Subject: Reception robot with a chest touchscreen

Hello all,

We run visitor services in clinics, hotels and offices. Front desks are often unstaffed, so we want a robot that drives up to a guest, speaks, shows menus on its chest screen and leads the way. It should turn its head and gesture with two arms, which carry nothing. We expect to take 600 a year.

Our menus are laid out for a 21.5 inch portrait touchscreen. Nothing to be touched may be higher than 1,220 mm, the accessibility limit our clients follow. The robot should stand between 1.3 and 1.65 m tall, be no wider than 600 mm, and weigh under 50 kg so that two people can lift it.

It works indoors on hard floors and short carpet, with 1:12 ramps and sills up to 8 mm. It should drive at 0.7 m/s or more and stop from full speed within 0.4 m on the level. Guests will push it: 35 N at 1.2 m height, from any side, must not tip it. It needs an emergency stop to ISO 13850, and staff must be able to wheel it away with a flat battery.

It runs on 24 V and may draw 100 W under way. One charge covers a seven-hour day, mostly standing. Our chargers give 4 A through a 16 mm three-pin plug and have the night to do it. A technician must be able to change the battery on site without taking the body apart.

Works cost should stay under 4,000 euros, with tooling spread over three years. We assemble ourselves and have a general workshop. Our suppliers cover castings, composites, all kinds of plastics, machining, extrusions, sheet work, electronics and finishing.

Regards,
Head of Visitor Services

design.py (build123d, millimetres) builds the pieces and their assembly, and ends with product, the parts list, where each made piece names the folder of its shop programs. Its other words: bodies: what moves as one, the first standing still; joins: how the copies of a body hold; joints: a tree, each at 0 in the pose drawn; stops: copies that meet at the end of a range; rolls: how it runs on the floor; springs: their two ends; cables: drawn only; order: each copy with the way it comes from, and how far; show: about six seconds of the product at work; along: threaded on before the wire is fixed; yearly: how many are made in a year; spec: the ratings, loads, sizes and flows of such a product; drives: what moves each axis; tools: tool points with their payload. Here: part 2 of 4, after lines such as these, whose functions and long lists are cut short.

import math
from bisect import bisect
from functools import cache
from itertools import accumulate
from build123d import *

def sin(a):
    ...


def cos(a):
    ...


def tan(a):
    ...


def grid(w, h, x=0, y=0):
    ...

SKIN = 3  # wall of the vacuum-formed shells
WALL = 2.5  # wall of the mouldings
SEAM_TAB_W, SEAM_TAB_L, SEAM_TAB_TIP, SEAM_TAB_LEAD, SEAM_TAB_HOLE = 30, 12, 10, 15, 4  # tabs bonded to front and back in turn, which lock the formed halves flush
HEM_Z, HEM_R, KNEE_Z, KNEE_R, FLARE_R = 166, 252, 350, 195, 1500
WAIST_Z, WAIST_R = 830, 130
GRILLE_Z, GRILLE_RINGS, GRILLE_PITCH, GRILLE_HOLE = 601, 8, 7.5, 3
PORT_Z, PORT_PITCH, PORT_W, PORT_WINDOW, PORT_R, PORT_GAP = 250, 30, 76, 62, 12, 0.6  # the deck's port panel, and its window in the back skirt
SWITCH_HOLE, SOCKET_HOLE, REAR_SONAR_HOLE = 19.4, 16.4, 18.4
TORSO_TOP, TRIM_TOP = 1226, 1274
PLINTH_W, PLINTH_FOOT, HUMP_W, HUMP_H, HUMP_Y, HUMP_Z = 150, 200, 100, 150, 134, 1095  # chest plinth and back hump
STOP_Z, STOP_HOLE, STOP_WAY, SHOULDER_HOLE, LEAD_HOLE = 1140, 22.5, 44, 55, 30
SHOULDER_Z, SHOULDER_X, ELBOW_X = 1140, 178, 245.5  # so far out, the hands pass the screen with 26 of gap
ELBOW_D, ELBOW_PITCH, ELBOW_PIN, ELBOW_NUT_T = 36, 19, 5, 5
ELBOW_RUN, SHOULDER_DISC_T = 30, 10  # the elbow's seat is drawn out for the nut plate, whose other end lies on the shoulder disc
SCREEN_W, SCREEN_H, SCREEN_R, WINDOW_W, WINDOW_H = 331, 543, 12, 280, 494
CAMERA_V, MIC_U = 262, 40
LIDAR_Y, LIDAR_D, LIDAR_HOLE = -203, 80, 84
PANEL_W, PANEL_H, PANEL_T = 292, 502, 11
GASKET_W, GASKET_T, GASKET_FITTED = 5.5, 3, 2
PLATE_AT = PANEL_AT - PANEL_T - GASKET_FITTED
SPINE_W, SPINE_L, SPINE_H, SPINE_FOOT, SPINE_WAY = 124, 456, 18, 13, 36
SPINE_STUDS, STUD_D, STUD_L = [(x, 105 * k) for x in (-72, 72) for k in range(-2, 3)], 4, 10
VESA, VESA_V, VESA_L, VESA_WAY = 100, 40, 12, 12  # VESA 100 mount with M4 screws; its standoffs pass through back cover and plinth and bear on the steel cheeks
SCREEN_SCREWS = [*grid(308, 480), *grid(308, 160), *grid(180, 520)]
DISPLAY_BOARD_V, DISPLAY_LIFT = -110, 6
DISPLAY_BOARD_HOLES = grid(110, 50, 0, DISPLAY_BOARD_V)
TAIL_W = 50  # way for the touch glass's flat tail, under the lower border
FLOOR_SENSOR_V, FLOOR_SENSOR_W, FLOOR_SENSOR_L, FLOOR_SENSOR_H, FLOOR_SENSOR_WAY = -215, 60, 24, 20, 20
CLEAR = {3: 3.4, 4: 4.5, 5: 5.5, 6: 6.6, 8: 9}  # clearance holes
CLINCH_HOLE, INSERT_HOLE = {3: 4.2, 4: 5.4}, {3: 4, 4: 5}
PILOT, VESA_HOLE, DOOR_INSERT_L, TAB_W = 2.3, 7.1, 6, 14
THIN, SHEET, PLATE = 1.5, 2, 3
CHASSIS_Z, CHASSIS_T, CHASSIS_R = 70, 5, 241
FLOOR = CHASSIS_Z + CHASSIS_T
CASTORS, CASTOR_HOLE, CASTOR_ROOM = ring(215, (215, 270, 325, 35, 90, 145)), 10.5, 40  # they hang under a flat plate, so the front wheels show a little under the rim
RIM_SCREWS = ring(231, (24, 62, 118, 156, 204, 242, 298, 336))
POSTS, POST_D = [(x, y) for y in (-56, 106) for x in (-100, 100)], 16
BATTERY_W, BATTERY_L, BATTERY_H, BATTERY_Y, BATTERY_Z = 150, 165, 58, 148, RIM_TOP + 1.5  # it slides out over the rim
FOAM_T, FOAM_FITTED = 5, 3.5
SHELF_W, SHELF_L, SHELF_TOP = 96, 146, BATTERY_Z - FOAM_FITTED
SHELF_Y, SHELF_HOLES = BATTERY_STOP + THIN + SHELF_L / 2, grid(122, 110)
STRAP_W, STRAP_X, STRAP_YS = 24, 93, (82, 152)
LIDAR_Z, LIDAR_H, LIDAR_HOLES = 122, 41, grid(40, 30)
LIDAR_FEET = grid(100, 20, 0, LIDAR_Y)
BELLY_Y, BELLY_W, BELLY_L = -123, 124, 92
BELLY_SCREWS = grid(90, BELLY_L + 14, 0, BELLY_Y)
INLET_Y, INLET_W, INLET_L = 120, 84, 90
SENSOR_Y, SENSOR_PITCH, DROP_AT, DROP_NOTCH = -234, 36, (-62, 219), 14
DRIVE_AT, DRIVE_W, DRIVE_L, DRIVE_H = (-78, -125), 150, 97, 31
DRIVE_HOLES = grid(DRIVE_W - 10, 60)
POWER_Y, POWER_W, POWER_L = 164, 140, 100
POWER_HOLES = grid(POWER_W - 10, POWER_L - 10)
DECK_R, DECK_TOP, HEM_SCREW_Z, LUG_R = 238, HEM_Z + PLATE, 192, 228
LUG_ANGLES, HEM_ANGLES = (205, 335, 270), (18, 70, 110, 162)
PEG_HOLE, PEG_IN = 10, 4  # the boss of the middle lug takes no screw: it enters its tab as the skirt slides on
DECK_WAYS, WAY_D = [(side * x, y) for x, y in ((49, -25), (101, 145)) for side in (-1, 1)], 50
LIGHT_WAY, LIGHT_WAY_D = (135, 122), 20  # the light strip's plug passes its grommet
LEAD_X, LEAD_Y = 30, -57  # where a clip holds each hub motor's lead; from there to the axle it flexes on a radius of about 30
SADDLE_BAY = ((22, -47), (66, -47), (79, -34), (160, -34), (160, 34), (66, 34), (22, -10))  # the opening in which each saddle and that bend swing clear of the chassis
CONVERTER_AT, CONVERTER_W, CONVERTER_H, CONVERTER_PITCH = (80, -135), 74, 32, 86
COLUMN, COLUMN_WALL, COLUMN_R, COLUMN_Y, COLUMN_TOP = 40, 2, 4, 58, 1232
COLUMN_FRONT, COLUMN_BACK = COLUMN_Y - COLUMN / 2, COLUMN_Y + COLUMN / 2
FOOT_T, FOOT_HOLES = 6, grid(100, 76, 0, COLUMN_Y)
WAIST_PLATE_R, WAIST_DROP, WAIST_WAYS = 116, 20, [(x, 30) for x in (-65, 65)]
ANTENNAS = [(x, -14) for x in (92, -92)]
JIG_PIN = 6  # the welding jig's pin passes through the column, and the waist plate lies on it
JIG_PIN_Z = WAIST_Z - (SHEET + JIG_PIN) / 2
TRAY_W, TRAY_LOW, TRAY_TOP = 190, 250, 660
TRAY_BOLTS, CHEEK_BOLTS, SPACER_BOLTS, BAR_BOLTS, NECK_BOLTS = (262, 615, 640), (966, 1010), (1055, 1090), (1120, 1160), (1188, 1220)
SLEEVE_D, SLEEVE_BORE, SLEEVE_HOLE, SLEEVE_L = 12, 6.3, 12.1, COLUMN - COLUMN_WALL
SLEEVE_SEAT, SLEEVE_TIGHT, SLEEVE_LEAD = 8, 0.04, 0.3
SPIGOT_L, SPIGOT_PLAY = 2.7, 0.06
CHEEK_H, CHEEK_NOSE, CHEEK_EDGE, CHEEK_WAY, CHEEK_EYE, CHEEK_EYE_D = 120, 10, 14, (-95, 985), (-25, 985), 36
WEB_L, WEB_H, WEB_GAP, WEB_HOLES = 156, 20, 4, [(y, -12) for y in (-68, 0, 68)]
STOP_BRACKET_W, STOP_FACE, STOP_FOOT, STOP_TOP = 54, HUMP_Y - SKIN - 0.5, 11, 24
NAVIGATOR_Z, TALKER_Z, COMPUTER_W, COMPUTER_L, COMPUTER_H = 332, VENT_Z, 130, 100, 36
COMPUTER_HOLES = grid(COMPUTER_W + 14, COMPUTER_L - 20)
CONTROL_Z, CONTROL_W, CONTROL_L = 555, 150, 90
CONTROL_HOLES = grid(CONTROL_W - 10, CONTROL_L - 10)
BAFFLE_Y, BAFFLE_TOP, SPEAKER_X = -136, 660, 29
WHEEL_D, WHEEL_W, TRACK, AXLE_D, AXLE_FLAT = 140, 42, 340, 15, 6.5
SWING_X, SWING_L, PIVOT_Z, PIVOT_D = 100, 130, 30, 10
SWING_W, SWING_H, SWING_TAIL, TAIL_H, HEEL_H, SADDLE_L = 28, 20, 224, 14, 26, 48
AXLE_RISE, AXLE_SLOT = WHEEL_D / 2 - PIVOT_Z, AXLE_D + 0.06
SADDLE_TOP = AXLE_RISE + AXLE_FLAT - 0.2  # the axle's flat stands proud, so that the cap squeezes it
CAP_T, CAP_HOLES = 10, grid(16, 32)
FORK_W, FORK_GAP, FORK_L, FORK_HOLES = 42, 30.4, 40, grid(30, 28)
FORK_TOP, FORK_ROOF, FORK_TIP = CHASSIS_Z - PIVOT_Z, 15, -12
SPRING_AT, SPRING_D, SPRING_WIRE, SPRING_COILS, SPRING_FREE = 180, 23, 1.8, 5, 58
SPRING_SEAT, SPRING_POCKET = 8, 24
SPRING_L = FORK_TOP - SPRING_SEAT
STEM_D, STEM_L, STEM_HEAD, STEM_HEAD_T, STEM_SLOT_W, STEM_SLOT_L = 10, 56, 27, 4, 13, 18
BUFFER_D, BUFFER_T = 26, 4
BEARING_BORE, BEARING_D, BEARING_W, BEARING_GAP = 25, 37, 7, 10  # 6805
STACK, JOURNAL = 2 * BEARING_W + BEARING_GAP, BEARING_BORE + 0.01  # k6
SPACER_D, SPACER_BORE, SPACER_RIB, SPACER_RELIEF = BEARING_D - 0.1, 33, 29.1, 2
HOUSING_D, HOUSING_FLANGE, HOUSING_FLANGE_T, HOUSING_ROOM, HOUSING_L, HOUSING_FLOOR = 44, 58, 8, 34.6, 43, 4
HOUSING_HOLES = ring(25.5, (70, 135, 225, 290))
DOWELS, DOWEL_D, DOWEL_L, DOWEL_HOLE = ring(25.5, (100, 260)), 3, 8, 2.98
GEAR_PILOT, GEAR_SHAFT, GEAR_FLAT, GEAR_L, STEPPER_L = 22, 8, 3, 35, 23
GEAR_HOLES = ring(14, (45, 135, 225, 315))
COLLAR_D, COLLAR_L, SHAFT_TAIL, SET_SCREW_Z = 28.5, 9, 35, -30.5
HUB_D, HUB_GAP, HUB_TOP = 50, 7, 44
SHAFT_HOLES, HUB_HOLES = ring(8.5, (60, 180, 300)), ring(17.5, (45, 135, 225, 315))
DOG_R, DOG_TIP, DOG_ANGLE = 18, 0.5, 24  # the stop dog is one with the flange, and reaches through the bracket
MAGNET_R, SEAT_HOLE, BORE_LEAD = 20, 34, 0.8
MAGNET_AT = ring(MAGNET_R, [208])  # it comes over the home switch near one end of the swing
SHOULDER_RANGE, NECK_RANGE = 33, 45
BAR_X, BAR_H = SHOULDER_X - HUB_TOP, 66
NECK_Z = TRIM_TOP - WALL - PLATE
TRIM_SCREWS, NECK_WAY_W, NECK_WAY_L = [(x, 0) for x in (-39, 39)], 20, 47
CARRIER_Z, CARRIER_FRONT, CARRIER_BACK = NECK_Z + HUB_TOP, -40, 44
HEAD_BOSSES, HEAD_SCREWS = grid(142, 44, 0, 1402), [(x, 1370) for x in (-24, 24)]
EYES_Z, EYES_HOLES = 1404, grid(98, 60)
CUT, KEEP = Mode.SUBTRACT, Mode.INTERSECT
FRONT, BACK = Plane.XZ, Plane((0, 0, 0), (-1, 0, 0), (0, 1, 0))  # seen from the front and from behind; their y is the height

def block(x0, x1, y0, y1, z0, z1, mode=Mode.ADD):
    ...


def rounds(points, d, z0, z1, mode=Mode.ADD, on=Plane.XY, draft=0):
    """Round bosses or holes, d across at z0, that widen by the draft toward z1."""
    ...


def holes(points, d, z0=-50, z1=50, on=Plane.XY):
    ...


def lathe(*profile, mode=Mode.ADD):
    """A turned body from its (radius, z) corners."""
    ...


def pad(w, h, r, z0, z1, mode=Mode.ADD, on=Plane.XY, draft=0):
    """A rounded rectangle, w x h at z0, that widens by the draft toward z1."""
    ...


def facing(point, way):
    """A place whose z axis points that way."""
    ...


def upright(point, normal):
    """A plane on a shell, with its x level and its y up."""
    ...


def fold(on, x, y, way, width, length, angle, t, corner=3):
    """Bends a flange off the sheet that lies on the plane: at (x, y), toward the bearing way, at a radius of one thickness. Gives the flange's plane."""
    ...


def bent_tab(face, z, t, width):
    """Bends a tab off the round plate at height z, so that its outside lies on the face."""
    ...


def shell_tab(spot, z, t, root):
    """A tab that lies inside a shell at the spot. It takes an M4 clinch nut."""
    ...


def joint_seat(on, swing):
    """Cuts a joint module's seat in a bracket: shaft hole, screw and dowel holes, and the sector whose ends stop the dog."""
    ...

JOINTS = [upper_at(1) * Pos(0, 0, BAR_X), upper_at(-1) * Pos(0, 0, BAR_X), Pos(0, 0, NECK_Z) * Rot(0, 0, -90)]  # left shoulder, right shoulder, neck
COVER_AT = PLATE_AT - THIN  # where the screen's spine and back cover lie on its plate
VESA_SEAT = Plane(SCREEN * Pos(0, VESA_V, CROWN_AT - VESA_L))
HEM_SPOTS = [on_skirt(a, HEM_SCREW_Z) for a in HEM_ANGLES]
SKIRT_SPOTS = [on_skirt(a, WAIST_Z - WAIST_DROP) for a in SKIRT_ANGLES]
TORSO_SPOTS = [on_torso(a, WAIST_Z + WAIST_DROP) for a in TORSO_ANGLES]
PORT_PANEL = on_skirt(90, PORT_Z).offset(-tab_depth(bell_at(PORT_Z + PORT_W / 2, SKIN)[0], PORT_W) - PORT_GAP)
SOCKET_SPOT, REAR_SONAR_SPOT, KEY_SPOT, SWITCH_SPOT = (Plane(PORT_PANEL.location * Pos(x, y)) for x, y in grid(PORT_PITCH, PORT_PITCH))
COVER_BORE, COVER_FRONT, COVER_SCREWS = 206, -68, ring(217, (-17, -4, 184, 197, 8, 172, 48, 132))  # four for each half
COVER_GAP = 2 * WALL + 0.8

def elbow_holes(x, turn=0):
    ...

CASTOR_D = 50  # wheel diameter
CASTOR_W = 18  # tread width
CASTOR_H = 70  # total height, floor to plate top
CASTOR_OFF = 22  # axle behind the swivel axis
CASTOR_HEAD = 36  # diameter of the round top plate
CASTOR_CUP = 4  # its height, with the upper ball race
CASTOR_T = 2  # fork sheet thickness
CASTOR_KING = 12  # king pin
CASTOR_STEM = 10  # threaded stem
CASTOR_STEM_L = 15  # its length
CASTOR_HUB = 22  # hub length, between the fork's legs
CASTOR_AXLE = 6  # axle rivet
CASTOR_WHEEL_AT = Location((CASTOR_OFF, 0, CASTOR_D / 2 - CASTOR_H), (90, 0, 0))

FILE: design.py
def make_castor_plate():
    with BuildPart() as plate:
        rounds([(0, 0)], CASTOR_HEAD, -CASTOR_CUP, 0)
        fillet(plate.edges().sort_by(Axis.Z)[-1], CASTOR_CUP / 2)
        rivet = -CASTOR_CUP - CASTOR_T - 0.4
        rounds([(0, 0)], CASTOR_KING, rivet, 0)
        rounds([(0, 0)], CASTOR_KING + 5, rivet - 2, rivet)  # the king pin's riveted end, under the fork
        rounds([(0, 0)], CASTOR_STEM, 0, CASTOR_STEM_L)
        chamfer(plate.edges().sort_by(Axis.Z)[-1], 1)
    return plate.part


def make_castor_fork():
    top = -CASTOR_CUP - 0.2
    with BuildPart() as fork:
        with BuildSketch(Plane.XY.offset(top)):
            Circle(CASTOR_HEAD / 2)
            Rectangle(0.7 * CASTOR_HEAD, CASTOR_HUB + 2 * CASTOR_T)
            Circle(CASTOR_KING / 2 + 0.1, mode=CUT)
        extrude(amount=-CASTOR_T)
        for side in (-1, 1):  # the legs trail back to the axle
            with BuildSketch(Plane.XZ.offset(side * (CASTOR_HUB + CASTOR_T) / 2)):
                with Locations((0, top - CASTOR_T / 2)):
                    Rectangle(0.7 * CASTOR_HEAD, CASTOR_T)
                with Locations((CASTOR_OFF, CASTOR_D / 2 - CASTOR_H)):
                    Circle(1.3 * CASTOR_AXLE)
                make_hull()
            extrude(amount=CASTOR_T / 2, both=True)
        with Locations(CASTOR_WHEEL_AT):  # the axle with its two heads
            Cylinder(0.85 * CASTOR_AXLE, CASTOR_HUB + 2 * CASTOR_T + 0.8 * CASTOR_AXLE)
            Cylinder(0.85 * CASTOR_AXLE, CASTOR_HUB, mode=CUT)
            Cylinder(CASTOR_AXLE / 2, CASTOR_HUB)
    return fork.part


def make_castor_wheel():
    with BuildPart() as wheel:
        with Locations(CASTOR_WHEEL_AT):
            Cylinder(CASTOR_D / 2, CASTOR_W)
            fillet(wheel.edges().filter_by(GeomType.CIRCLE), 0.2 * CASTOR_W)
            Cylinder(0.37 * CASTOR_D, CASTOR_W, mode=CUT)
            Cylinder(0.37 * CASTOR_D, CASTOR_W / 2)  # the web, set in from the tread
            Cylinder(1.15 * CASTOR_AXLE, CASTOR_HUB - 0.4)
            Cylinder(CASTOR_AXLE / 2 + 0.1, CASTOR_HUB, mode=CUT)
    return wheel.part


BUSH_BORE = 10  # shaft diameter
BUSH_OD = 12  # housing bore
BUSH_L = 10  # length in all, flange included
BUSH_FLANGE = 18  # flange diameter
BUSH_T = 1  # flange thickness
BUSH_CH = 0.8  # length of the lead-in outside


def make_bush_bush():
    with BuildPart() as bush:
        with Locations((0, 0, BUSH_T - BUSH_L)):
            Cylinder(BUSH_OD / 2, BUSH_L, align=(Align.CENTER, Align.CENTER, Align.MIN))
        chamfer(bush.edges().filter_by(GeomType.CIRCLE).sort_by(Axis.Z)[0], BUSH_CH, BUSH_CH * math.tan(math.radians(30)), reference=bush.faces().filter_by(GeomType.CYLINDER)[0])
        Cylinder(BUSH_FLANGE / 2, BUSH_T, align=(Align.CENTER, Align.CENTER, Align.MIN))
        Cylinder(BUSH_BORE / 2, 3 * BUSH_L, mode=Mode.SUBTRACT)
        rims = bush.edges().filter_by(GeomType.CIRCLE)
        chamfer(rims.group_by(Axis.Z)[-1].sort_by(SortBy.RADIUS)[0], 0.3 * BUSH_T)
        fillet(rims.group_by(Axis.Z)[-1].sort_by(SortBy.RADIUS)[-1], 0.2 * BUSH_T)
    return bush.part


CLIP_T = 1.2  # ring thickness
CLIP_LUG = 4.4  # height of the lugs, across the ring
CLIP_B = 3  # ring's width opposite the gap
CLIP_HOLE = 2  # plier holes
CLIP_WIDE = 4  # width of a lug, along the ring
CLIP_GROOVE = 23.9  # groove diameter
CLIP_GAP = 4.2  # gap between the lugs, fitted


def make_clip_ring():
    inner = CLIP_GROOVE / 2  # it sits on the groove's floor
    across = CLIP_GAP / 2 + CLIP_WIDE / 2  # from the middle to a plier hole
    with BuildPart() as ring:
        with BuildSketch() as flat:
            with Locations((0, 0.2 * CLIP_B)):
                Circle(inner + 0.8 * CLIP_B)  # off centre: the ring thins towards its lugs
            with Locations((-across, -0.6 * inner), (across, -0.6 * inner)):
                Rectangle(CLIP_WIDE, inner + CLIP_LUG, align=(Align.CENTER, Align.MAX))
            Circle(inner + CLIP_LUG, mode=Mode.INTERSECT)
            Circle(inner, mode=Mode.SUBTRACT)
            Rectangle(CLIP_GAP, inner + 2 * CLIP_LUG, align=(Align.CENTER, Align.MAX), mode=Mode.SUBTRACT)
            fillet(flat.vertices(), 0.15 * CLIP_B)
            down = math.sqrt((inner + CLIP_LUG - CLIP_HOLE) ** 2 - across**2)
            with Locations((-across, -down), (across, -down)):
                Circle(CLIP_HOLE / 2, mode=Mode.SUBTRACT)  # for the pliers
        extrude(amount=CLIP_T)
    return ring.part


SPEAKER_W = 52  # frame's width, both ways
SPEAKER_DEEP = 32  # depth behind the flange
SPEAKER_CUT = 48  # cut-out
SPEAKER_PITCH = 42  # between the screw holes, both ways
SPEAKER_HOLE = 3.4  # screw hole
SPEAKER_TRAY = 18  # basket depth
SPEAKER_MAG = 40  # magnet diameter
SPEAKER_MAG_T = 8  # magnet thickness
SPEAKER_MAG_ID = 20  # magnet's hole
SPEAKER_PLATE = 3  # thickness of each steel plate at the magnet


def make_speaker_frame():
    a, b = SPEAKER_CUT / 2 - 1.5, min(SPEAKER_MAG / 2 + 3, SPEAKER_CUT / 2 - 2)
    with BuildPart() as frame:
        with BuildSketch(Plane.XZ):  # 0.8 mm sheet, pressed to a bowl
            with BuildLine():
                Polyline((0, -SPEAKER_TRAY), (b, -SPEAKER_TRAY), (a + 0.9, 0), (a + 0.9, 0.8), (a, 0.8), (b - 0.9, -SPEAKER_TRAY + 0.8), (0, -SPEAKER_TRAY + 0.8), close=True)
            make_face()
        revolve(axis=Axis.Z)
        with PolarLocations((a + b) / 2, 4):
            with Locations((0, 0, -SPEAKER_TRAY * 0.48)):
                Box(12, SPEAKER_CUT * 0.42, SPEAKER_TRAY * 0.5, mode=Mode.SUBTRACT)  # windows behind the cone
        with BuildSketch():
            with BuildSketch(mode=Mode.PRIVATE) as rounds:
                Circle(SPEAKER_W / 2)
                with GridLocations(SPEAKER_PITCH, SPEAKER_PITCH, 2, 2):
                    Circle(SPEAKER_HOLE)
            make_hull(rounds.sketch.edges())
            Circle(a, mode=Mode.SUBTRACT)
            with GridLocations(SPEAKER_PITCH, SPEAKER_PITCH, 2, 2):
                Circle(SPEAKER_HOLE / 2, mode=Mode.SUBTRACT)
        extrude(amount=0.8)
        with Locations((0, 0, -SPEAKER_TRAY), (0, 0, -SPEAKER_TRAY - SPEAKER_PLATE - SPEAKER_MAG_T)):
            Cylinder(SPEAKER_MAG / 2 - 1, SPEAKER_PLATE, align=(Align.CENTER, Align.CENTER, Align.MAX))
        with Locations((0, 0, -SPEAKER_TRAY)):
            Cylinder(SPEAKER_MAG_ID / 2 - 2, SPEAKER_DEEP - SPEAKER_TRAY, align=(Align.CENTER, Align.CENTER, Align.MAX))  # the pole
    return frame.part


def make_speaker_magnet():
    with BuildPart() as magnet:
        with Locations((0, 0, -SPEAKER_TRAY - SPEAKER_PLATE)):
            Cylinder(SPEAKER_MAG / 2, SPEAKER_MAG_T, align=(Align.CENTER, Align.CENTER, Align.MAX))
            Cylinder(SPEAKER_MAG_ID / 2, SPEAKER_MAG_T, align=(Align.CENTER, Align.CENTER, Align.MAX), mode=Mode.SUBTRACT)
        chamfer(magnet.edges().filter_by(GeomType.CIRCLE), 0.5)
    return magnet.part


def make_speaker_cone():
    a, c, low, roll = SPEAKER_CUT / 2 - 1.5, SPEAKER_MAG_ID / 2 - 1.4, -SPEAKER_TRAY + 2.5, 0.08 * SPEAKER_W
    with BuildPart() as cone:
        with BuildSketch(Plane.XZ):  # edge, half-round roll, cone and dust cap: one curve drawn twice, 0.4 mm apart
            with BuildLine():
                for z in (0.8, 1.2):
                    Line((a + 1.5, z), (a - 0.5, z))
                    ThreePointArc((a - 0.5, z), (a - 0.5 - roll / 2, z + 0.35 * roll), (a - 0.5 - roll, z))
                    Line((a - 0.5 - roll, z), (c, low + z))
                    ThreePointArc((c, low + z), (c / 2, low + z + 0.26 * c), (0, low + z + 0.35 * c))
                Line((a + 1.5, 0.8), (a + 1.5, 1.2))
                Line((0, low + 0.35 * c + 0.8), (0, low + 0.35 * c + 1.2))
            make_face()
        revolve(axis=Axis.Z)
        with BuildSketch(Plane.XY.offset(0.8)):  # the card ring that holds the edge down
            Circle(SPEAKER_W / 2 - 0.5)
            Circle(a + 0.5, mode=Mode.SUBTRACT)
            with GridLocations(SPEAKER_PITCH, SPEAKER_PITCH, 2, 2):
                Circle(SPEAKER_HOLE, mode=Mode.SUBTRACT)
        extrude(amount=1.2)
    return cone.part


def make_speaker_terminals():
    inner = SPEAKER_MAG / 2 - 0.9
    long = min(SPEAKER_CUT / 2 - 0.8, SPEAKER_MAG / 2 + 8) - inner  # so that the tags pass the cut-out
    with BuildPart() as terminals:
        with Locations((0, -inner, -SPEAKER_TRAY)):
            Box(10, 2.8, 1, align=(Align.CENTER, Align.MAX, Align.MAX))  # fibre board under the bowl's floor
        with Locations((-3, -inner, -SPEAKER_TRAY - 1), (3, -inner, -SPEAKER_TRAY - 1)):
            Box(2.4, long, 0.5, align=(Align.CENTER, Align.MAX, Align.MAX))
    return terminals.part


FAN_S = 60  # side of the square frame
FAN_T = 15  # depth of the frame
FAN_P = 50  # pitch of the four screw holes
FAN_HOLE = 4.3  # screw hole
FAN_FL = 7.5  # thickness of each of the two flanges
FAN_BORE = 57  # air duct's inner diameter
FAN_HUB = 29  # rotor hub's diameter
FAN_BLADES = 7  # blades
FAN_ARMS = 3  # struts that hold the motor
FAN_ARM = 2.4  # depth of the struts
FAN_WIRE = 1.2  # lead's outer diameter


def make_fan_frame():
    with BuildPart() as frame:
        with BuildSketch(Plane.XY, Plane.XY.offset(FAN_T - FAN_FL)):
            RectangleRounded(FAN_S, FAN_S, (FAN_S - FAN_P) * 0.42)
        extrude(amount=FAN_FL)
        with Locations((0, 0, FAN_T / 2)):
            Cylinder(FAN_S / 2 - 0.2, FAN_T)
            Cylinder(FAN_BORE / 2, FAN_T, mode=Mode.SUBTRACT)
        with Locations((0, 0, FAN_ARM / 2)):
            Cylinder(FAN_HUB / 2, FAN_ARM)  # motor's base, with the circuit board inside
        reach = (FAN_BORE + 1 - FAN_HUB) / 2 + 1
        for k in range(FAN_ARMS):
            with Locations(Location((0, 0, 0), (0, 0, 360 / FAN_ARMS * k - 90)) * Location((FAN_HUB / 2 - 1 + reach / 2, 0, FAN_ARM / 2))):
                Box(reach, 2 * FAN_WIRE + 1.4, FAN_ARM)
        with Locations(*[(x, y, FAN_T / 2) for x in (-FAN_P / 2, FAN_P / 2) for y in (-FAN_P / 2, FAN_P / 2)]):
            Cylinder(FAN_HOLE / 2, FAN_T, mode=Mode.SUBTRACT)
        with Locations((0, -FAN_HUB / 2 + 1 - FAN_S / 2, FAN_WIRE / 2)):
            Box(2 * FAN_WIRE + 0.1, FAN_S, FAN_WIRE + 0.1, mode=Mode.SUBTRACT)  # the leads' channel, out through the flange
    return frame.part


def make_fan_rotor():
    low, high = FAN_ARM + 0.4, FAN_T - 0.5
    tall, tip = high - low - 0.8, FAN_BORE / 2 - 0.012 * FAN_S - 0.1
    with BuildPart() as blade:
        for r, lean in ((FAN_HUB / 2 - 0.6, 48), (tip + 2, 28)):
            c, s = math.cos(math.radians(lean)), math.sin(math.radians(lean))
            half = tall / s / 2 * 0.94
            with BuildSketch(Plane((r, 0, (low + high) / 2), (0, c, s), (1, 0, 0))):
                with BuildLine():
                    ThreePointArc((-half, 0), (0, half * 0.14 + 0.5 + FAN_S / 150), (half, 0))
                    ThreePointArc((half, 0), (0, half * 0.14), (-half, 0))
                make_face()
        loft()
        with Locations((0, 0, (low + high) / 2)):
            Cylinder(tip, high - low, mode=Mode.INTERSECT)
    with BuildPart() as rotor:
        with Locations((0, 0, (low + high) / 2)):
            Cylinder(FAN_HUB / 2, high - low)
        fillet(rotor.edges().group_by(Axis.Z)[-1], FAN_HUB * 0.04)
        for k in range(FAN_BLADES):
            add(blade.part.rotate(Axis.Z, 360 / FAN_BLADES * k))
    return rotor.part


def make_fan_leads():
    start, end = -FAN_HUB / 2 + 0.9, -FAN_S / 2 - 12
    with BuildPart() as leads:
        with Locations(*[Location((x, (start + end) / 2, FAN_WIRE / 2), (90, 0, 0)) for x in (-FAN_WIRE / 2, FAN_WIRE / 2)]):
            Cylinder(FAN_WIRE / 2 - 0.02, start - end)
    return leads.part


STOP_D = 22  # threaded body in the hole
STOP_COLLAR = 29.5  # collar diameter
STOP_COLLAR_H = 11  # collar height
STOP_HEAD = 40  # mushroom head diameter
STOP_HEAD_H = 19  # head height
STOP_RISE = 39  # head's top above the panel
STOP_TRAVEL = 5  # travel to the latch
STOP_PANEL = 2  # panel thickness that it is drawn for
STOP_MAX_PANEL = 5  # thickest panel
STOP_NUT = 29  # fixing ring diameter
STOP_NUT_H = 6  # fixing ring height
STOP_DEEP = 47  # depth behind the panel's front, without solder tabs
STOP_BLOCK_W = 10  # width of one contact block
STOP_BLOCK_L = 38  # length of the contact blocks
STOP_BLOCKS = 2  # contact blocks side by side
STOP_SCREW = 5.5  # head of a terminal screw, turned from behind


def make_stop_body():
    with BuildPart() as body:
        Cylinder(STOP_COLLAR / 2, STOP_COLLAR_H, align=(Align.CENTER, Align.CENTER, Align.MIN))
        fillet(body.edges().group_by(Axis.Z)[-1], 1.2)
        Cylinder(STOP_D / 2, STOP_MAX_PANEL + STOP_NUT_H + 2, rotation=(180, 0, 0), align=(Align.CENTER, Align.CENTER, Align.MIN))
        with Locations((0, 0, STOP_COLLAR_H)):
            Cylinder(0.41 * STOP_D + 0.15, 2 * STOP_TRAVEL + 2, mode=Mode.SUBTRACT)  # the head's stem slides here
    return body.part


def make_stop_head():
    with BuildPart() as head:
        with Locations((0, 0, STOP_RISE - STOP_HEAD_H / 2)):
            Cylinder(STOP_HEAD / 2, STOP_HEAD_H)
        fillet(head.edges().group_by(Axis.Z)[-1], 0.5 * STOP_HEAD_H)
        fillet(head.edges().group_by(Axis.Z)[0], 1.5)
        with Locations((0, 0, STOP_COLLAR_H - 0.8)):
            Cylinder(0.41 * STOP_D, STOP_RISE - STOP_COLLAR_H - 2, align=(Align.CENTER, Align.CENTER, Align.MIN))
        with BuildSketch(Plane.XY.offset(STOP_RISE)):  # arrows that show the way to turn
            for a in (0, 120, 240):
                SlotArc(CenterArc((0, 0), 0.19 * STOP_HEAD, a, 60), 0.035 * STOP_HEAD)
                with Locations(Location((0.19 * STOP_HEAD * math.cos(math.radians(a)), 0.19 * STOP_HEAD * math.sin(math.radians(a)), 0), (0, 0, a + 30))):
                    RegularPolygon(0.07 * STOP_HEAD, 3)
        extrude(amount=-0.7, mode=Mode.SUBTRACT)
    return head.part


def make_stop_nut():
    with BuildPart() as nut:
        with Locations((0, 0, -STOP_PANEL - STOP_NUT_H / 2)):
            Cylinder(STOP_NUT / 2, STOP_NUT_H)
            with PolarLocations(STOP_NUT / 2, 12):
                Cylinder(0.05 * STOP_NUT, STOP_NUT_H, mode=Mode.SUBTRACT)
            Cylinder(STOP_D / 2, STOP_NUT_H, mode=Mode.SUBTRACT)
    return nut.part


def make_stop_contacts():
    top = -STOP_MAX_PANEL - STOP_NUT_H - 2
    with BuildPart() as contacts:
        with Locations((0, 0, top - 3)):
            Box(STOP_COLLAR, STOP_COLLAR, 6)  # coupling on the body's end
        fillet(contacts.edges().filter_by(Axis.Z), 2)
        with Locations((0, 0, (top - 6 - STOP_DEEP) / 2)):
            with GridLocations(STOP_BLOCK_W, 0, STOP_BLOCKS, 1):
                Box(STOP_BLOCK_W - 0.3, STOP_BLOCK_L, STOP_DEEP + top - 6)
        with GridLocations(STOP_BLOCK_W, STOP_BLOCK_L, STOP_BLOCKS, 2):
            with Locations((0, 0, 8 - STOP_DEEP)):
                Box(4.5, 12, 4.5, mode=Mode.SUBTRACT)  # the wire goes in at the block's end
        with GridLocations(STOP_BLOCK_W, STOP_BLOCK_L - 10, STOP_BLOCKS, 2):
            with Locations((0, 0, -STOP_DEEP)):
                Cylinder(STOP_SCREW / 2 + 0.5, 6, mode=Mode.SUBTRACT)
            with Locations((0, 0, 2.2 - STOP_DEEP)):
                Cylinder(STOP_SCREW / 2, 2.4)  # terminal screw, sunk
            with Locations((0, 0, 1 - STOP_DEEP)):
                Box(STOP_SCREW, 1, 1.6, mode=Mode.SUBTRACT)
    return contacts.part


LOOP_D = 6  # diameter of the cable or bundle that it holds
LOOP_W = 10  # width of the band
LOOP_T = 1.2  # thickness of the band
LOOP_BEND = 1  # inner radius of the upper leg's bend
LOOP_HOLE = 4.4  # screw hole
LOOP_HX = 11.0  # from the cable's axis to the screw
LOOP_END = 16.0  # from the cable's axis to the legs' end


def make_loop_band():
    r, b = LOOP_D / 2 + LOOP_T / 2, LOOP_BEND + LOOP_T / 2  # to the middle of the band: the loop, the upper leg's bend
    zl, zu = r + LOOP_T / 2, 1.5 * LOOP_T + 0.2
    fall = math.asin((zl - zu - b) / (r + b))
    xb = (r + b) * math.cos(fall)
    deg = math.degrees(fall)
    with BuildPart() as band:
        with BuildLine(Plane.XZ) as path:
            Line((LOOP_END, LOOP_T / 2), (0, LOOP_T / 2))
            CenterArc((0, zl), r, -90, -270 - deg)
            CenterArc((xb, zu + b), b, 180 - deg, 90 + deg)
            Line((xb, zu), (LOOP_END, zu))
        with BuildSketch(Plane(origin=(LOOP_END, 0, LOOP_T / 2), x_dir=(0, 1, 0), z_dir=(-1, 0, 0))):
            Rectangle(LOOP_W, LOOP_T)
        sweep(path=path.line)
        with Locations((LOOP_HX, 0)):
            Cylinder(LOOP_HOLE / 2, 10, mode=Mode.SUBTRACT)
        fillet(band.edges().filter_by(Axis.Z).group_by(Axis.X)[-1], 0.4 * LOOP_W)  # the legs' rounded ends
    return band.part


# ---- Frame and brackets
LEAD_SCREWS = [(side * (LEAD_X - LOOP_HX), LEAD_Y) for side in (1, -1)]
BATTERY_SCREWS = [*((x, SHELF_Y + y) for x, y in SHELF_HOLES), *((x, y) for y in STRAP_YS for x in (-STRAP_X, STRAP_X))]
SENSOR_EARS = [(x, 0) for x in (-SENSOR_PITCH / 2, SENSOR_PITCH / 2)]
SENSOR_SCREWS, DROP_SCREWS = ([(x + u, y) for u, _ in SENSOR_EARS] for x, y in ((0, SENSOR_Y), DROP_AT))
CHASSIS_TAPS = {3: SENSOR_SCREWS + DROP_SCREWS, 4: RIM_SCREWS + BATTERY_SCREWS + LEAD_SCREWS + BELLY_SCREWS}
CONVERTER_SCREWS = [(CONVERTER_AT[0] + x, CONVERTER_AT[1]) for x in (-CONVERTER_PITCH / 2, CONVERTER_PITCH / 2)]
DRIVE_SCREWS = [(DRIVE_AT[0] + x, DRIVE_AT[1] + y) for x, y in DRIVE_HOLES]
POWER_SCREWS = [(x, POWER_Y + y) for x, y in POWER_HOLES]
GYRO_SCREWS = [(x, -20) for x in (-15, 15)]
DECK_TAPS = {3: GYRO_SCREWS + CONVERTER_SCREWS + DRIVE_SCREWS}
LUG_SPOTS = [upright((LUG_R * cos(a), LUG_R * sin(a), HEM_SCREW_Z), (cos(a), sin(a), 0)) for a in LUG_ANGLES]
CRUSH_SLEEVES = [*(facing((0, COLUMN_FRONT, z), FRONT.z_dir) for z in TRAY_BOLTS + SPACER_BOLTS), *(facing((COLUMN / 2, COLUMN_Y, z), (1, 0, 0)) for z in CHEEK_BOLTS)]
DOWEL_SLEEVES = [facing((0, COLUMN_BACK, z), BACK.z_dir) for z in BAR_BOLTS + NECK_BOLTS]
TRAY, DOUBLER = BACK.offset(COLUMN_BACK), upright((0, COLUMN_FRONT - PLATE, SHOULDER_Z), FRONT.z_dir)
TRAY_NUTS = [(x, z + v) for z in (NAVIGATOR_Z, TALKER_Z) for x, v in COMPUTER_HOLES]
TRAY_POSTS = [(x, CONTROL_Z + v) for x, v in CONTROL_HOLES]
SPEAKER_SCREWS = [hole for x in (-SPEAKER_X, SPEAKER_X) for hole in grid(SPEAKER_PITCH, SPEAKER_PITCH, x, GRILLE_Z)]
EYES_SCREWS = [(x, EYES_Z + v) for x, v in EYES_HOLES]


def make_chassis():
    with BuildSketch() as bays:  # for saddles and motor leads
        Polygon(*SADDLE_BAY, align=None)
        fillet(bays.vertices(), 8)
        mirror(about=Plane.YZ)
    with BuildPart() as plate:
        with BuildSketch(Plane.XY.offset(CHASSIS_Z)):
            Circle(CHASSIS_R)
            with GridLocations(TRACK, 0, 2, 1):  # wheel wells
                RectangleRounded(WHEEL_W + 10, WHEEL_D + 16, 8, mode=CUT)
            add(bays.sketch, mode=CUT)
            with GridLocations(2 * SWING_X, 0, 2, 1):
                with Locations((0, SPRING_AT - SWING_L + 1)):  # the spring post swings in this slot
                    SlotOverall(STEM_SLOT_L, STEM_SLOT_W, rotation=90, mode=CUT)
            with Locations((0, BELLY_Y)):  # the lidar and its bracket are changed through this window
                RectangleRounded(BELLY_W, BELLY_L, 12, mode=CUT)
            with Locations((0, INLET_Y)):  # air inlet
                RectangleRounded(INLET_W, INLET_L, 20, mode=CUT)
        extrude(amount=CHASSIS_T)
        holes([(x, LIDAR_Y + y) for x, y in LIDAR_HOLES], 7, 0, 100)  # a key reaches the lidar's screws
        holes(COVER_SCREWS, 12, 0, 100)  # a driver reaches the screws of the base cover
        holes([DROP_AT], 12, 0, 100)  # the drop sensor looks at the floor
        for d, points in [*CHASSIS_TAPS.items(), (CASTOR_HOLE, CASTORS), (5, LIDAR_FEET), (CLEAR[8], POSTS),
                          (CLEAR[5], [(x + u, v - SWING_L) for x in (-SWING_X, SWING_X) for u, v in FORK_HOLES]), (LIGHT_WAY_D, [LIGHT_WAY])]:
            holes(points, d, 0, 100)
    return plate.part


def make_belly_cover():
    with BuildPart() as cover:
        pad(BELLY_W + 10, BELLY_L + 28, 12, 0, -THIN, on=Plane((0, BELLY_Y, CHASSIS_Z)))
        holes(BELLY_SCREWS, CLEAR[4], 0, 100)
    return cover.part

def make_deck():
    with BuildPart() as deck:
        with BuildSketch(Plane.XY.offset(HEM_Z)):
            Circle(DECK_R)
            with Locations(*[Rot(0, 0, a) * Pos(DECK_R, 0) for a in LUG_ANGLES]):  # bend reliefs
                RectangleRounded(42, 30, 2, mode=CUT)
            with Locations((0, DECK_R)):  # a flat frees the port panel's bend
                Rectangle(2 * PORT_W, 14, mode=CUT)
            with Locations((-165, 20), (165, 20)):  # air from the base rises here
                SlotOverall(160, 64, rotation=90, mode=CUT)
        extrude(amount=PLATE)
        for a, spot, (out, d) in zip(LUG_ANGLES, LUG_SPOTS, [(0, CLEAR[5])] * 2 + [(PEG_IN, PEG_HOLE)]):
            root = Plane(Rot(0, 0, a) * Pos(LUG_R + out - 2 * PLATE, 0, HEM_Z))
            with Locations(root):
                Box(12, 20, PLATE, align=(Align.MAX, Align.CENTER, Align.MIN))
            fold(root, 0, 0, 0, 20, HEM_SCREW_Z - HEM_Z + 4, 90, PLATE)
            holes([(0, 0)], d, out - 5, out + 1, spot)
        for spot in HEM_SPOTS:
            shell_tab(spot, HEM_Z, PLATE, DECK_R)
        bent_tab(PORT_PANEL, HEM_Z, PLATE, PORT_W)  # switches, socket and sonar stay on the frame, so the back skirt carries no wire
        for spot, d in ((SWITCH_SPOT, SWITCH_HOLE), (KEY_SPOT, SWITCH_HOLE), (SOCKET_SPOT, SOCKET_HOLE), (REAR_SONAR_SPOT, REAR_SONAR_HOLE)):
            holes([(0, 0)], d, -PLATE - 1, 1, spot)
        for d, points in [*DECK_TAPS.items(), (CLINCH_HOLE[3], POWER_SCREWS), (CLINCH_HOLE[4], COVER_SCREWS), (CLEAR[8], POSTS + FOOT_HOLES), (WAY_D, DECK_WAYS)]:
            holes(points, d, HEM_Z, DECK_TOP)
    return deck.part


def make_seam_tab():
    """One leg is bonded inside a shell; the other, bent in as a lead, lies behind the edge of the next."""
    with BuildPart() as tab:
        block(-SEAM_TAB_L, 0, -SEAM_TAB_W / 2, SEAM_TAB_W / 2, -THIN, 0)
        fold(Plane.XY.offset(-THIN), 0, 0, 0, SEAM_TAB_W, SEAM_TAB_TIP, -SEAM_TAB_LEAD, THIN)
        holes([(-SEAM_TAB_L / 2, 0)], SEAM_TAB_HOLE)  # the die's pilot; it keys the adhesive
    return tab.part


def make_post():
    r, length = POST_D / 2, HEM_Z - FLOOR
    with BuildPart() as post:
        lathe((0, 0), (r - 0.5, 0), (r, 0.5), (r, length - 0.5), (r - 0.5, length), (0, length))
        holes([(0, 0)], 8, 0, 18)
        holes([(0, 0)], 8, length, length - 18)
    return post.part


def make_column():
    with BuildPart() as tube:
        with BuildSketch(Plane((0, COLUMN_Y, DECK_TOP))):
            RectangleRounded(COLUMN, COLUMN, COLUMN_R)
            offset(amount=-COLUMN_WALL, mode=CUT)
        extrude(amount=COLUMN_TOP - DECK_TOP)
        for place in CRUSH_SLEEVES + DOWEL_SLEEVES:
            holes([(0, 0)], SLEEVE_SEAT, -COLUMN, 0, Plane(place))  # reamed
            holes([(0, 0)], SLEEVE_HOLE, -COLUMN_WALL, 0, Plane(place))
        holes([(COLUMN_Y, JIG_PIN_Z)], JIG_PIN, on=Plane.YZ)
    return tube.part


def sleeve_profile(spigot):
    """Radius and z of a sleeve's outside, from its tip. Without a spigot, the pilot ends just inside the column's wall."""
    pilot, lead = (SLEEVE_SEAT + SLEEVE_TIGHT) / 2, SLEEVE_LEAD
    r, end = ((SLEEVE_SEAT - SPIGOT_PLAY) / 2, -COLUMN - spigot) if spigot else (pilot, 0.2 - COLUMN)
    step = [(r, -COLUMN), (pilot, lead - COLUMN)] if spigot else []
    return [(r - lead, end), (r, end + lead), *step, (pilot, -SLEEVE_L), (SLEEVE_D / 2 - lead, -SLEEVE_L), (SLEEVE_D / 2, lead - SLEEVE_L), (SLEEVE_D / 2, 0)]


def make_sleeve(spigot):
    outside = sleeve_profile(spigot)
    with BuildPart() as sleeve:
        lathe(*outside, (SLEEVE_BORE / 2, 0), (SLEEVE_BORE / 2, outside[0][1]))
    return sleeve.part


def make_crush_sleeve():
    return make_sleeve(0)


def make_dowel_sleeve():
    return make_sleeve(SPIGOT_L)


def make_column_foot():
    with BuildPart() as foot:
        pad(126, 102, 10, 0, FOOT_T, on=Plane((0, COLUMN_Y, DECK_TOP)))
        pad(COLUMN + 0.4, COLUMN + 0.4, COLUMN_R, 0, FOOT_T, CUT, Plane((0, COLUMN_Y, DECK_TOP)))  # locates the column
        holes(FOOT_HOLES, CLEAR[8], HEM_Z, 200)
    return foot.part


def make_waist_plate():
    z = WAIST_Z - SHEET / 2
    with BuildPart() as plate:
        with BuildSketch(Plane.XY.offset(z)):
            Circle(WAIST_PLATE_R)
            with Locations((0, COLUMN_Y)):
                RectangleRounded(COLUMN + 0.4, COLUMN + 0.4, COLUMN_R, mode=CUT)
            with Locations((0, -45)):
                SlotOverall(130, 70, mode=CUT)
            with Locations(*WAIST_WAYS):
                Circle(WAY_D / 2, mode=CUT)
            with Locations(*ANTENNAS):
                Circle(CLEAR[6] / 2, mode=CUT)
        extrude(amount=SHEET)
        for spot in SKIRT_SPOTS + TORSO_SPOTS:
            shell_tab(spot, z, SHEET, WAIST_PLATE_R)
    return plate.part


def hat(width, inside, high, foot, t):
    """A top-hat strip across x that stands on z = 0."""
    top = Plane.XY.offset(high - t)
    block(t - inside / 2, inside / 2 - t, -width / 2, width / 2, high - t, high)
    for way in (0, 180):
        leg = fold(top, (inside / 2 - t) * cos(way), 0, way, width, high - 4 * t, -90, t, 0)
        fold(leg, 0, high - 4 * t, 90, width, foot, 90, t)


def make_battery_tray():
    with BuildPart() as tray:
        hat(SHELF_L, SHELF_W, SHELF_TOP - FLOOR, 18, THIN)
        fold(Plane.XY.offset(SHELF_TOP - FLOOR - THIN), 0, -SHELF_L / 2, 270, SHELF_W - 8, 24, 90, THIN)  # the battery's stop
        holes(SHELF_HOLES, CLEAR[4])
    return tray.part


def make_battery_pad():
    with BuildPart() as foam:
        pad(84, 16, 3, 0, FOAM_T)
    return foam.part


def make_battery_strap():
    with BuildPart() as strap:
        hat(STRAP_W, BATTERY_W + 2 * FOAM_FITTED, BATTERY_Z + BATTERY_H + THIN - FLOOR, 18, THIN)
        holes([(x, 0) for x in (-STRAP_X, STRAP_X)], CLEAR[4])
    return strap.part


def make_lidar_bracket():
    with BuildPart() as bracket:
        hat(44, 66, LIDAR_Z - FLOOR, 22, SHEET)
        holes([(x, y - LIDAR_Y) for x, y in LIDAR_FEET], CLINCH_HOLE[4])
        holes(LIDAR_HOLES, CLEAR[3])
        holes([(0, 0)], 14)
    return bracket.part


def make_electronics_tray():
    middle, high = (TRAY_LOW + TRAY_TOP) / 2, TRAY_TOP - TRAY_LOW
    with BuildPart() as tray:
        block(-TRAY_W / 2, TRAY_W / 2, COLUMN_BACK, COLUMN_BACK + SHEET, TRAY_LOW, TRAY_TOP)
        for way in (0, 180):
            fold(TRAY, TRAY_W / 2 * cos(way), middle, way, high, 12, -90, SHEET)
        holes([(0, z) for z in TRAY_BOLTS], CLEAR[6], on=TRAY)
        holes(TRAY_NUTS + TRAY_POSTS, CLINCH_HOLE[3], on=TRAY)
    return tray.part


def make_speaker_bracket():
    shelf, wide = Plane.XY.offset(BAFFLE_TOP - SHEET), 4 * SPEAKER_X
    with BuildPart() as bracket:
        block(-wide / 2, wide / 2, BAFFLE_Y + 2 * SHEET, COLUMN_FRONT - 2 * SHEET, BAFFLE_TOP - SHEET, BAFFLE_TOP)
        fold(shelf, 0, COLUMN_FRONT - 2 * SHEET, 90, wide, 54, -90, SHEET)
        fold(shelf, 0, BAFFLE_Y + 2 * SHEET, 270, wide, 86, -90, SHEET)
        holes([(0, z) for z in TRAY_BOLTS[1:]], CLEAR[6], 0, 50, BACK)
        holes([(x, GRILLE_Z) for x in (-SPEAKER_X, SPEAKER_X)], SPEAKER_CUT, 100, 150, FRONT)
        holes(SPEAKER_SCREWS, CLINCH_HOLE[3], 100, 150, FRONT)
    return bracket.part


CHEEK_BEND = VESA_SEAT.offset(-2 * SHEET)


def cheek_edge(up):
    """Corners of a cheek's upper (1) or lower (-1) edge, from the flange to the column."""
    return [*(CHEEK_BEND.from_local_coords((0, up * CHEEK_H / 2, z)) for z in (0, -CHEEK_NOSE)), Vector(0, COLUMN_BACK, CHEEK_BOLTS[up > 0] + up * CHEEK_EDGE)]


def web_at(up):
    """A web lies flush with the cheeks' edges, and ends just ahead of the column."""
    _, nose, heel = cheek_edge(up)
    along = (heel - nose).normalized()
    return Plane(heel - along * (COLUMN + WEB_GAP + WEB_L / 2), (1, 0, 0), Vector(up, 0, 0).cross(along)).location


WEBS = [web_at(1), web_at(-1)]
WEB_SCREWS = [tuple((web * Pos(0, y, z)).position)[1:] for web in WEBS for y, z in WEB_HOLES]


def cheek(side):
    """Reaches from the column's flank to the inside of the chest plinth, where its flange takes two VESA screws."""
    shift = Vector(side * COLUMN / 2, 0, 0)
    extrude(Face(Wire.make_polygon([corner + shift for corner in cheek_edge(-1) + cheek_edge(1)[::-1]])), SHEET, dir=(side, 0, 0))
    fold(Plane(CHEEK_BEND.origin + shift, CHEEK_BEND.z_dir, (side, 0, 0)), 0, 0, 0, CHEEK_H, 34, 90, SHEET, 6)
    holes(grid(VESA, VESA), CLEAR[4], -SHEET - 1, 1, VESA_SEAT)
    for d, points in ((CLEAR[6], [(COLUMN_Y, z) for z in CHEEK_BOLTS]), (CLEAR[4], WEB_SCREWS), (WAY_D, [CHEEK_WAY]), (CHEEK_EYE_D, [CHEEK_EYE])):
        holes(points, d, on=Plane.YZ)


def make_left_screen_cheek():
    with BuildPart() as plate:
        cheek(1)
    return plate.part


def make_right_screen_cheek():
    with BuildPart() as plate:
        mirror(make_left_screen_cheek(), Plane.YZ)
    return plate.part


def make_cheek_web():
    """Two of these channels close the cheeks to a box."""
    half = COLUMN / 2 - 2 * THIN
    with BuildPart() as web:
        block(-half, half, -WEB_L / 2, WEB_L / 2, -THIN, 0)
        for way in (0, 180):
            fold(Plane.XY.offset(-THIN), half * cos(way), 0, way, WEB_L, WEB_H - 2 * THIN, -90, THIN)
        holes(WEB_HOLES, CLINCH_HOLE[4], on=Plane.YZ)
    return web.part


def make_stop_bracket():
    """Carries the stop button on the column, so that the back torso carries no wire; it is the yellow ground round the button."""
    low, high = SPACER_BOLTS[0] - STOP_FOOT, SPACER_BOLTS[1] + STOP_FOOT
    reach = STOP_FACE - COLUMN_BACK - 4 * PLATE
    with BuildPart() as bracket:
        with BuildSketch(TRAY) as foot, Locations((0, (low + high) / 2)):
            Rectangle(STOP_BRACKET_W, high - low)
            fillet(foot.vertices().group_by(Axis.Y)[0], 6)
        extrude(amount=PLATE)
        shelf = fold(TRAY, 0, high, 90, STOP_BRACKET_W, reach, 90, PLATE, 0)
        fold(shelf, 0, reach, 90, STOP_BRACKET_W, STOP_Z + STOP_TOP - high - 3 * PLATE, -90, PLATE, 16)
        holes([(0, z) for z in SPACER_BOLTS], CLEAR[6], 0, PLATE, TRAY)
        holes([(0, STOP_Z)], STOP_HOLE, 100, 150, BACK)  # for a 22 mm stop button
    return bracket.part


BACK_SPACER_L = HUMP_Y - SKIN - COLUMN_BACK - PLATE


def make_back_spacer():
    r, length = POST_D / 2, BACK_SPACER_L
    with BuildPart() as spacer:
        lathe((0, 0), (r - 0.5, 0), (r, 0.5), (r, length - 0.5), (r - 0.5, length), (0, length))
        holes([(0, 0)], 6, 0, 14)
        holes([(0, 0)], 6, length, length - 14)
    return spacer.part


def make_shoulder_bar():
    web = FRONT.offset(-COLUMN_FRONT)
    with BuildPart() as bar:
        block(PLATE - BAR_X, BAR_X - PLATE, COLUMN_FRONT - PLATE, COLUMN_FRONT, SHOULDER_Z - BAR_H / 2, SHOULDER_Z + BAR_H / 2)
        for way, joint in zip((0, 180), JOINTS):
            fold(web, (BAR_X - PLATE) * cos(way), SHOULDER_Z, way, BAR_H, COLUMN_FRONT - 2 * PLATE + BAR_H / 2, 90, PLATE, 24)
            joint_seat(Plane(joint), SHOULDER_RANGE)
        holes([(0, z) for z in BAR_BOLTS], SLEEVE_SEAT, 30, 50, BACK)  # reamed for the dowel sleeves after welding
    return bar.part


def make_shoulder_doubler():
    """Welded all round onto the bar's web, which an arm that is forced against its stop would twist."""
    with BuildPart() as plate:
        pad(2 * (BAR_X - 3 * PLATE), BAR_H - 10, 4, 0, PLATE, on=DOUBLER)
        holes([(0, z) for z in BAR_BOLTS], SLEEVE_SEAT, 30, 50, BACK)  # reamed for the dowel sleeves after welding
    return plate.part


def make_neck_bracket():
    with BuildPart() as bracket:
        with BuildSketch(Plane.XY.offset(NECK_Z)) as top:
            Rectangle(92, 2 * (COLUMN_FRONT - 2 * PLATE))
            fillet(top.vertices().group_by(Axis.Y)[0], 20)
        extrude(amount=PLATE)
        fold(Plane.XY.offset(NECK_Z), 0, COLUMN_FRONT - 2 * PLATE, 90, 92, NECK_Z - NECK_BOLTS[0] + 8, -90, PLATE, 20)
        joint_seat(Plane(JOINTS[2]), NECK_RANGE)
        holes([(0, z) for z in NECK_BOLTS], SLEEVE_SEAT, 30, 50, BACK)  # reamed for the dowel sleeves
        holes(TRIM_SCREWS, CLINCH_HOLE[4], NECK_Z, TRIM_TOP)
    return bracket.part


def make_head_carrier():
    base, front = Plane.XY.offset(CARRIER_Z), FRONT.offset(-CARRIER_FRONT)
    with BuildPart() as carrier:
        block(-32, 32, CARRIER_FRONT + 2 * SHEET, CARRIER_BACK - 2 * SHEET, CARRIER_Z, CARRIER_Z + SHEET)
        fold(base, 0, CARRIER_BACK - 2 * SHEET, 90, 64, HEAD_SCREWS[0][1] - CARRIER_Z + 4, 90, SHEET)
        fold(base, 0, CARRIER_FRONT + 2 * SHEET, 270, 64, 70, 90, SHEET, 0)
        pad(152, 74, 18, 0, -SHEET, on=front.shift_origin((0, CARRIER_FRONT, EYES_Z)))
        holes(HUB_HOLES, CLEAR[4], -1, 5, base)
        holes(HEAD_BOSSES + EYES_SCREWS, CLEAR[3], -5, 1, front)
        holes([(0, EYES_Z)], 24, -5, 1, front)
        holes([(0, CARRIER_Z + 24)], 16, -5, 1, front)
        holes(HEAD_SCREWS, CLINCH_HOLE[3], 30, 50, BACK)
    return carrier.part


def make_screen_plate():
    with BuildPart() as plate:
        pad(SCREEN_W - COVER_GAP, SCREEN_H - COVER_GAP, SCREEN_R - WALL, PLATE_AT, COVER_AT)
        holes(SCREEN_SCREWS, CLEAR[3])
        holes(SPINE_STUDS, STUD_D)
        holes(DISPLAY_BOARD_HOLES, CLINCH_HOLE[3])
        pad(50, 24, 4, 0, -30, CUT, Plane((0, DISPLAY_BOARD_V - 65, 0)))  # the panel's plug
        pad(70, 52, 4, 0, -30, CUT, Plane((MIC_U / 2, CAMERA_V - 22, 0)))  # leads of camera and microphone
        pad(TAIL_W + 10, 30, 4, 0, -30, CUT, Plane((0, 8 - PANEL_H / 2, 0)))  # the touch glass's tail
    return plate.part


def make_screen_spine():
    """A top hat that closes with the screen plate to a box, and takes the VESA standoffs beside its legs. Its z points back from the plate."""
    with BuildPart() as spine:
        hat(SPINE_L, SPINE_W, SPINE_H, SPINE_FOOT, THIN)
        holes(SPINE_STUDS, 5)
        holes(grid(VESA, VESA, 0, VESA_V), VESA_HOLE)
        holes([(0, VESA_V)], SPINE_WAY)
        pad(FLOOR_SENSOR_W + 24, 2 * FLOOR_SENSOR_L + 8, 6, 0, SPINE_H, CUT, Plane((0, -SPINE_L / 2, 0)))  # the floor sensor's lead and screws
    return spine.part


GASKET_OUT = (WINDOW_W + 2, WINDOW_H + 2)
GASKET_IN = tuple(size - 2 * GASKET_W for size in GASKET_OUT)


def make_panel_gasket():
    """It bears on the panel's metal frame, outside the active area."""
    with BuildPart() as foam:
        pad(*GASKET_OUT, 2, 0, GASKET_T)
        pad(*GASKET_IN, 2, 0, GASKET_T, CUT)
    return foam.part


# ---- Wheel suspension
def make_swing_arm():
    front, back, heel = SWING_L - SADDLE_L / 2, SWING_L + SADDLE_L / 2, SWING_TAIL - BUFFER_D
    hollows = [(heel, TAIL_H), (back, TAIL_H), (front, SWING_H)]
    with BuildPart() as arm:
        with BuildSketch(Plane.YZ) as side:
            with BuildLine():
                Polyline((0, -SWING_H / 2), (front, 0), (SWING_TAIL, 0), (SWING_TAIL, HEEL_H), (heel, HEEL_H), *hollows[:2], (back, SADDLE_TOP), (front, SADDLE_TOP), hollows[2], (0, SWING_H / 2))
                CenterArc((0, 0), SWING_H / 2, 90, 180)
            make_face()
            fillet([side.vertices().sort_by_distance(corner)[0] for corner in hollows], 5.5)
            with Locations((SWING_L, AXLE_RISE + AXLE_SLOT / 2)):
                SlotCenterToCenter(AXLE_D, AXLE_SLOT, rotation=90, mode=CUT)
            Circle(BUSH_OD / 2, mode=CUT)
        extrude(amount=SWING_W / 2, both=True)
        holes([(0, SPRING_AT)], SPRING_POCKET, SPRING_SEAT, HEEL_H)
        holes([(0, SPRING_AT)], CLEAR[6])
        holes([(x, SWING_L + y) for x, y in CAP_HOLES], 5, SADDLE_TOP, SADDLE_TOP - 14)
    return arm.part


def make_axle_cap():
    with BuildPart() as cap:
        pad(SWING_W + 2, SADDLE_L, 4, 0, -CAP_T)
        holes(CAP_HOLES, CLEAR[5])
    return cap.part


def make_pivot_fork():
    with BuildPart() as fork:
        block(-FORK_W / 2, FORK_W / 2, -FORK_L / 2, FORK_L / 2, FORK_TIP, FORK_TOP)
        block(-FORK_GAP / 2, FORK_GAP / 2, -FORK_L, FORK_L, FORK_TIP, FORK_ROOF, CUT)
        holes([(0, 0)], PIVOT_D, on=Plane.YZ)
        holes(FORK_HOLES, 5, FORK_TOP, FORK_TOP - 13)
    return fork.part


def make_pivot_pin():
    r, z = PIVOT_D / 2 - 0.03, FORK_W / 2 + 0.1
    half = [(r, z), (4, z), (4, z + 1.1), (r, z + 1.1), (r, z + 3.4), (r - 0.5, z + 3.9), (0, z + 3.9)]  # grooves for DIN 6799 clips of 8
    with BuildPart() as pin:
        lathe(*half, *[(x, -y) for x, y in half[::-1]])
        lathe((0, z + 1.4), (2.5 * tan(30), z + 3.9), (0, z + 3.9), mode=CUT)  # centre hole
    return pin.part


def make_spring_post():
    """Stands on the swing arm inside the spring and passes the chassis; its head ends the droop."""
    r, top = STEM_HEAD / 2, STEM_L + STEM_HEAD_T
    with BuildPart() as post:
        lathe((0, 0), (STEM_D / 2 - 0.4, 0), (STEM_D / 2, 0.4), (STEM_D / 2, STEM_L), (r, STEM_L), (r, top), (0, top))
        holes([(0, 0)], 6, 0, 14)
    return post.part


def make_spring():
    with BuildPart() as coil:
        rounds([(0, 0)], SPRING_D, 0, SPRING_L)
        holes([(0, 0)], SPRING_D - 2 * SPRING_WIRE, 0, SPRING_L)
    return coil.part


def make_buffer():
    with BuildPart() as washer:
        rounds([(0, 0)], BUFFER_D, 0, BUFFER_T)
        holes([(0, 0)], STEM_D)
    return washer.part


# ---- Joint module
def make_joint_housing():
    floor = HOUSING_FLOOR - HOUSING_L
    with BuildPart() as housing:
        lathe((BEARING_D / 2 + 0.5, 0), (HOUSING_FLANGE / 2, 0), (HOUSING_FLANGE / 2, -HOUSING_FLANGE_T), (HOUSING_D / 2, -HOUSING_FLANGE_T), (HOUSING_D / 2, 0.5 - HOUSING_L),
              (HOUSING_D / 2 - 0.5, -HOUSING_L), (GEAR_PILOT / 2, -HOUSING_L), (GEAR_PILOT / 2, floor), (HOUSING_ROOM / 2, floor), (HOUSING_ROOM / 2, -STACK),
              (BEARING_D / 2, -STACK), (BEARING_D / 2, -0.5))
        holes(HOUSING_HOLES, 4, 0, -HOUSING_FLANGE_T)
        holes(DOWELS, DOWEL_HOLE, 0, -HOUSING_FLANGE_T)  # reamed for a press fit
        holes(GEAR_HOLES, CLEAR[3], -HOUSING_L, floor)
        holes([(0, SET_SCREW_Z)], 6, 0, 30, Plane.YZ)  # the set screw goes in here
    return housing.part


def make_joint_shaft():
    r = JOURNAL / 2
    with BuildPart() as shaft:
        lathe((0, COLLAR_L), (COLLAR_D / 2 - 0.5, COLLAR_L), (COLLAR_D / 2, COLLAR_L - 0.5), (COLLAR_D / 2, 0), (r, 0), (r, -STACK), (CLIP_GROOVE / 2, -STACK),
              (CLIP_GROOVE / 2, -STACK - 1.3), (r, -STACK - 1.3), (r, 0.8 - SHAFT_TAIL), (r - 0.8, -SHAFT_TAIL), (0, -SHAFT_TAIL))
        holes([(0, 0)], GEAR_SHAFT)
        lathe((0, -SHAFT_TAIL), (GEAR_SHAFT / 2 + BORE_LEAD, -SHAFT_TAIL), (0, GEAR_SHAFT / 2 + BORE_LEAD - SHAFT_TAIL), mode=CUT)  # lead-in for the gearhead's shaft
        holes(SHAFT_HOLES, 4, COLLAR_L, COLLAR_L - 10)
        holes([(0, SET_SCREW_Z)], 5, 0, 30, Plane.YZ)
    return shaft.part


def tube(bore, outside, length):
    rounds([(0, 0)], outside, 0, length)
    holes([(0, 0)], bore, 0, length)


def make_inner_spacer():
    with BuildPart() as spacer:
        tube(BEARING_BORE + 0.1, COLLAR_D, BEARING_GAP)
    return spacer.part


def make_outer_spacer():
    """Its rib centres it on the inner spacer within 0.3, so that the chamfers lead it into the housing."""
    r = SPACER_D / 2
    half = [(SPACER_RIB / 2, SPACER_RELIEF), (SPACER_BORE / 2, SPACER_RELIEF), (SPACER_BORE / 2, 0), (r - 0.5, 0), (r, 0.5)]
    with BuildPart() as spacer:
        lathe(*half, *[(x, BEARING_GAP - z) for x, z in half[::-1]])
    return spacer.part


def make_housing_dowel():
    with BuildPart() as pin:
        rounds([(0, 0)], DOWEL_D, 0, DOWEL_L)
        chamfer(pin.edges().filter_by(GeomType.CIRCLE), 0.3)
    return pin.part


HUB_SEAT = COLLAR_L + 8  # where the heads of the shaft's screws bear


def hub(top):
    lathe((COLLAR_D / 2 + 0.03, COLLAR_L), (COLLAR_D / 2 + 0.03, HUB_GAP), (HUB_D / 2, HUB_GAP), (HUB_D / 2, top), (GEAR_SHAFT / 2, top), (GEAR_SHAFT / 2, COLLAR_L))
    holes(SHAFT_HOLES, CLEAR[4], 0, top)
    holes(SHAFT_HOLES, 7.5, HUB_SEAT, top)
    holes(HUB_HOLES, 4, top, top - 9)
    with BuildSketch(Plane.XZ.rotated((0, 0, -DOG_ANGLE / 2))) as dog, Locations((DOG_R, DOG_TIP)):
        Rectangle(HUB_D / 2 - DOG_R, HUB_GAP - DOG_TIP, align=Align.MIN)
    revolve(dog.sketch, Axis.Z, DOG_ANGLE)
    holes(MAGNET_AT, 6.1, HUB_GAP, HUB_GAP + 3)


def make_joint_flange():
    with BuildPart() as flange:
        hub(HUB_TOP)
    return flange.part


# ---- Steel discs that clamp the arms' seats out to their walls
def seat_disc(seat, t, bore, points, d):
    tube(bore, seat - 2 * WALL - 1, t)
    holes(points, d)


def make_shoulder_disc():
    with BuildPart() as disc:
        seat_disc(HUB_D, SHOULDER_DISC_T, 20, HUB_HOLES, CLEAR[4])
    return disc.part


def make_elbow_disc():
    with BuildPart() as disc:
        seat_disc(ELBOW_D, SHEET, ELBOW_PIN + 1, elbow_holes(0), CLEAR[5])
    return disc.part


CRANK_LOW, CRANK_HIGH = SHOULDER_X + WALL + SHOULDER_DISC_T, ELBOW_X + WALL  # the nut plate's underside at shoulder and elbow
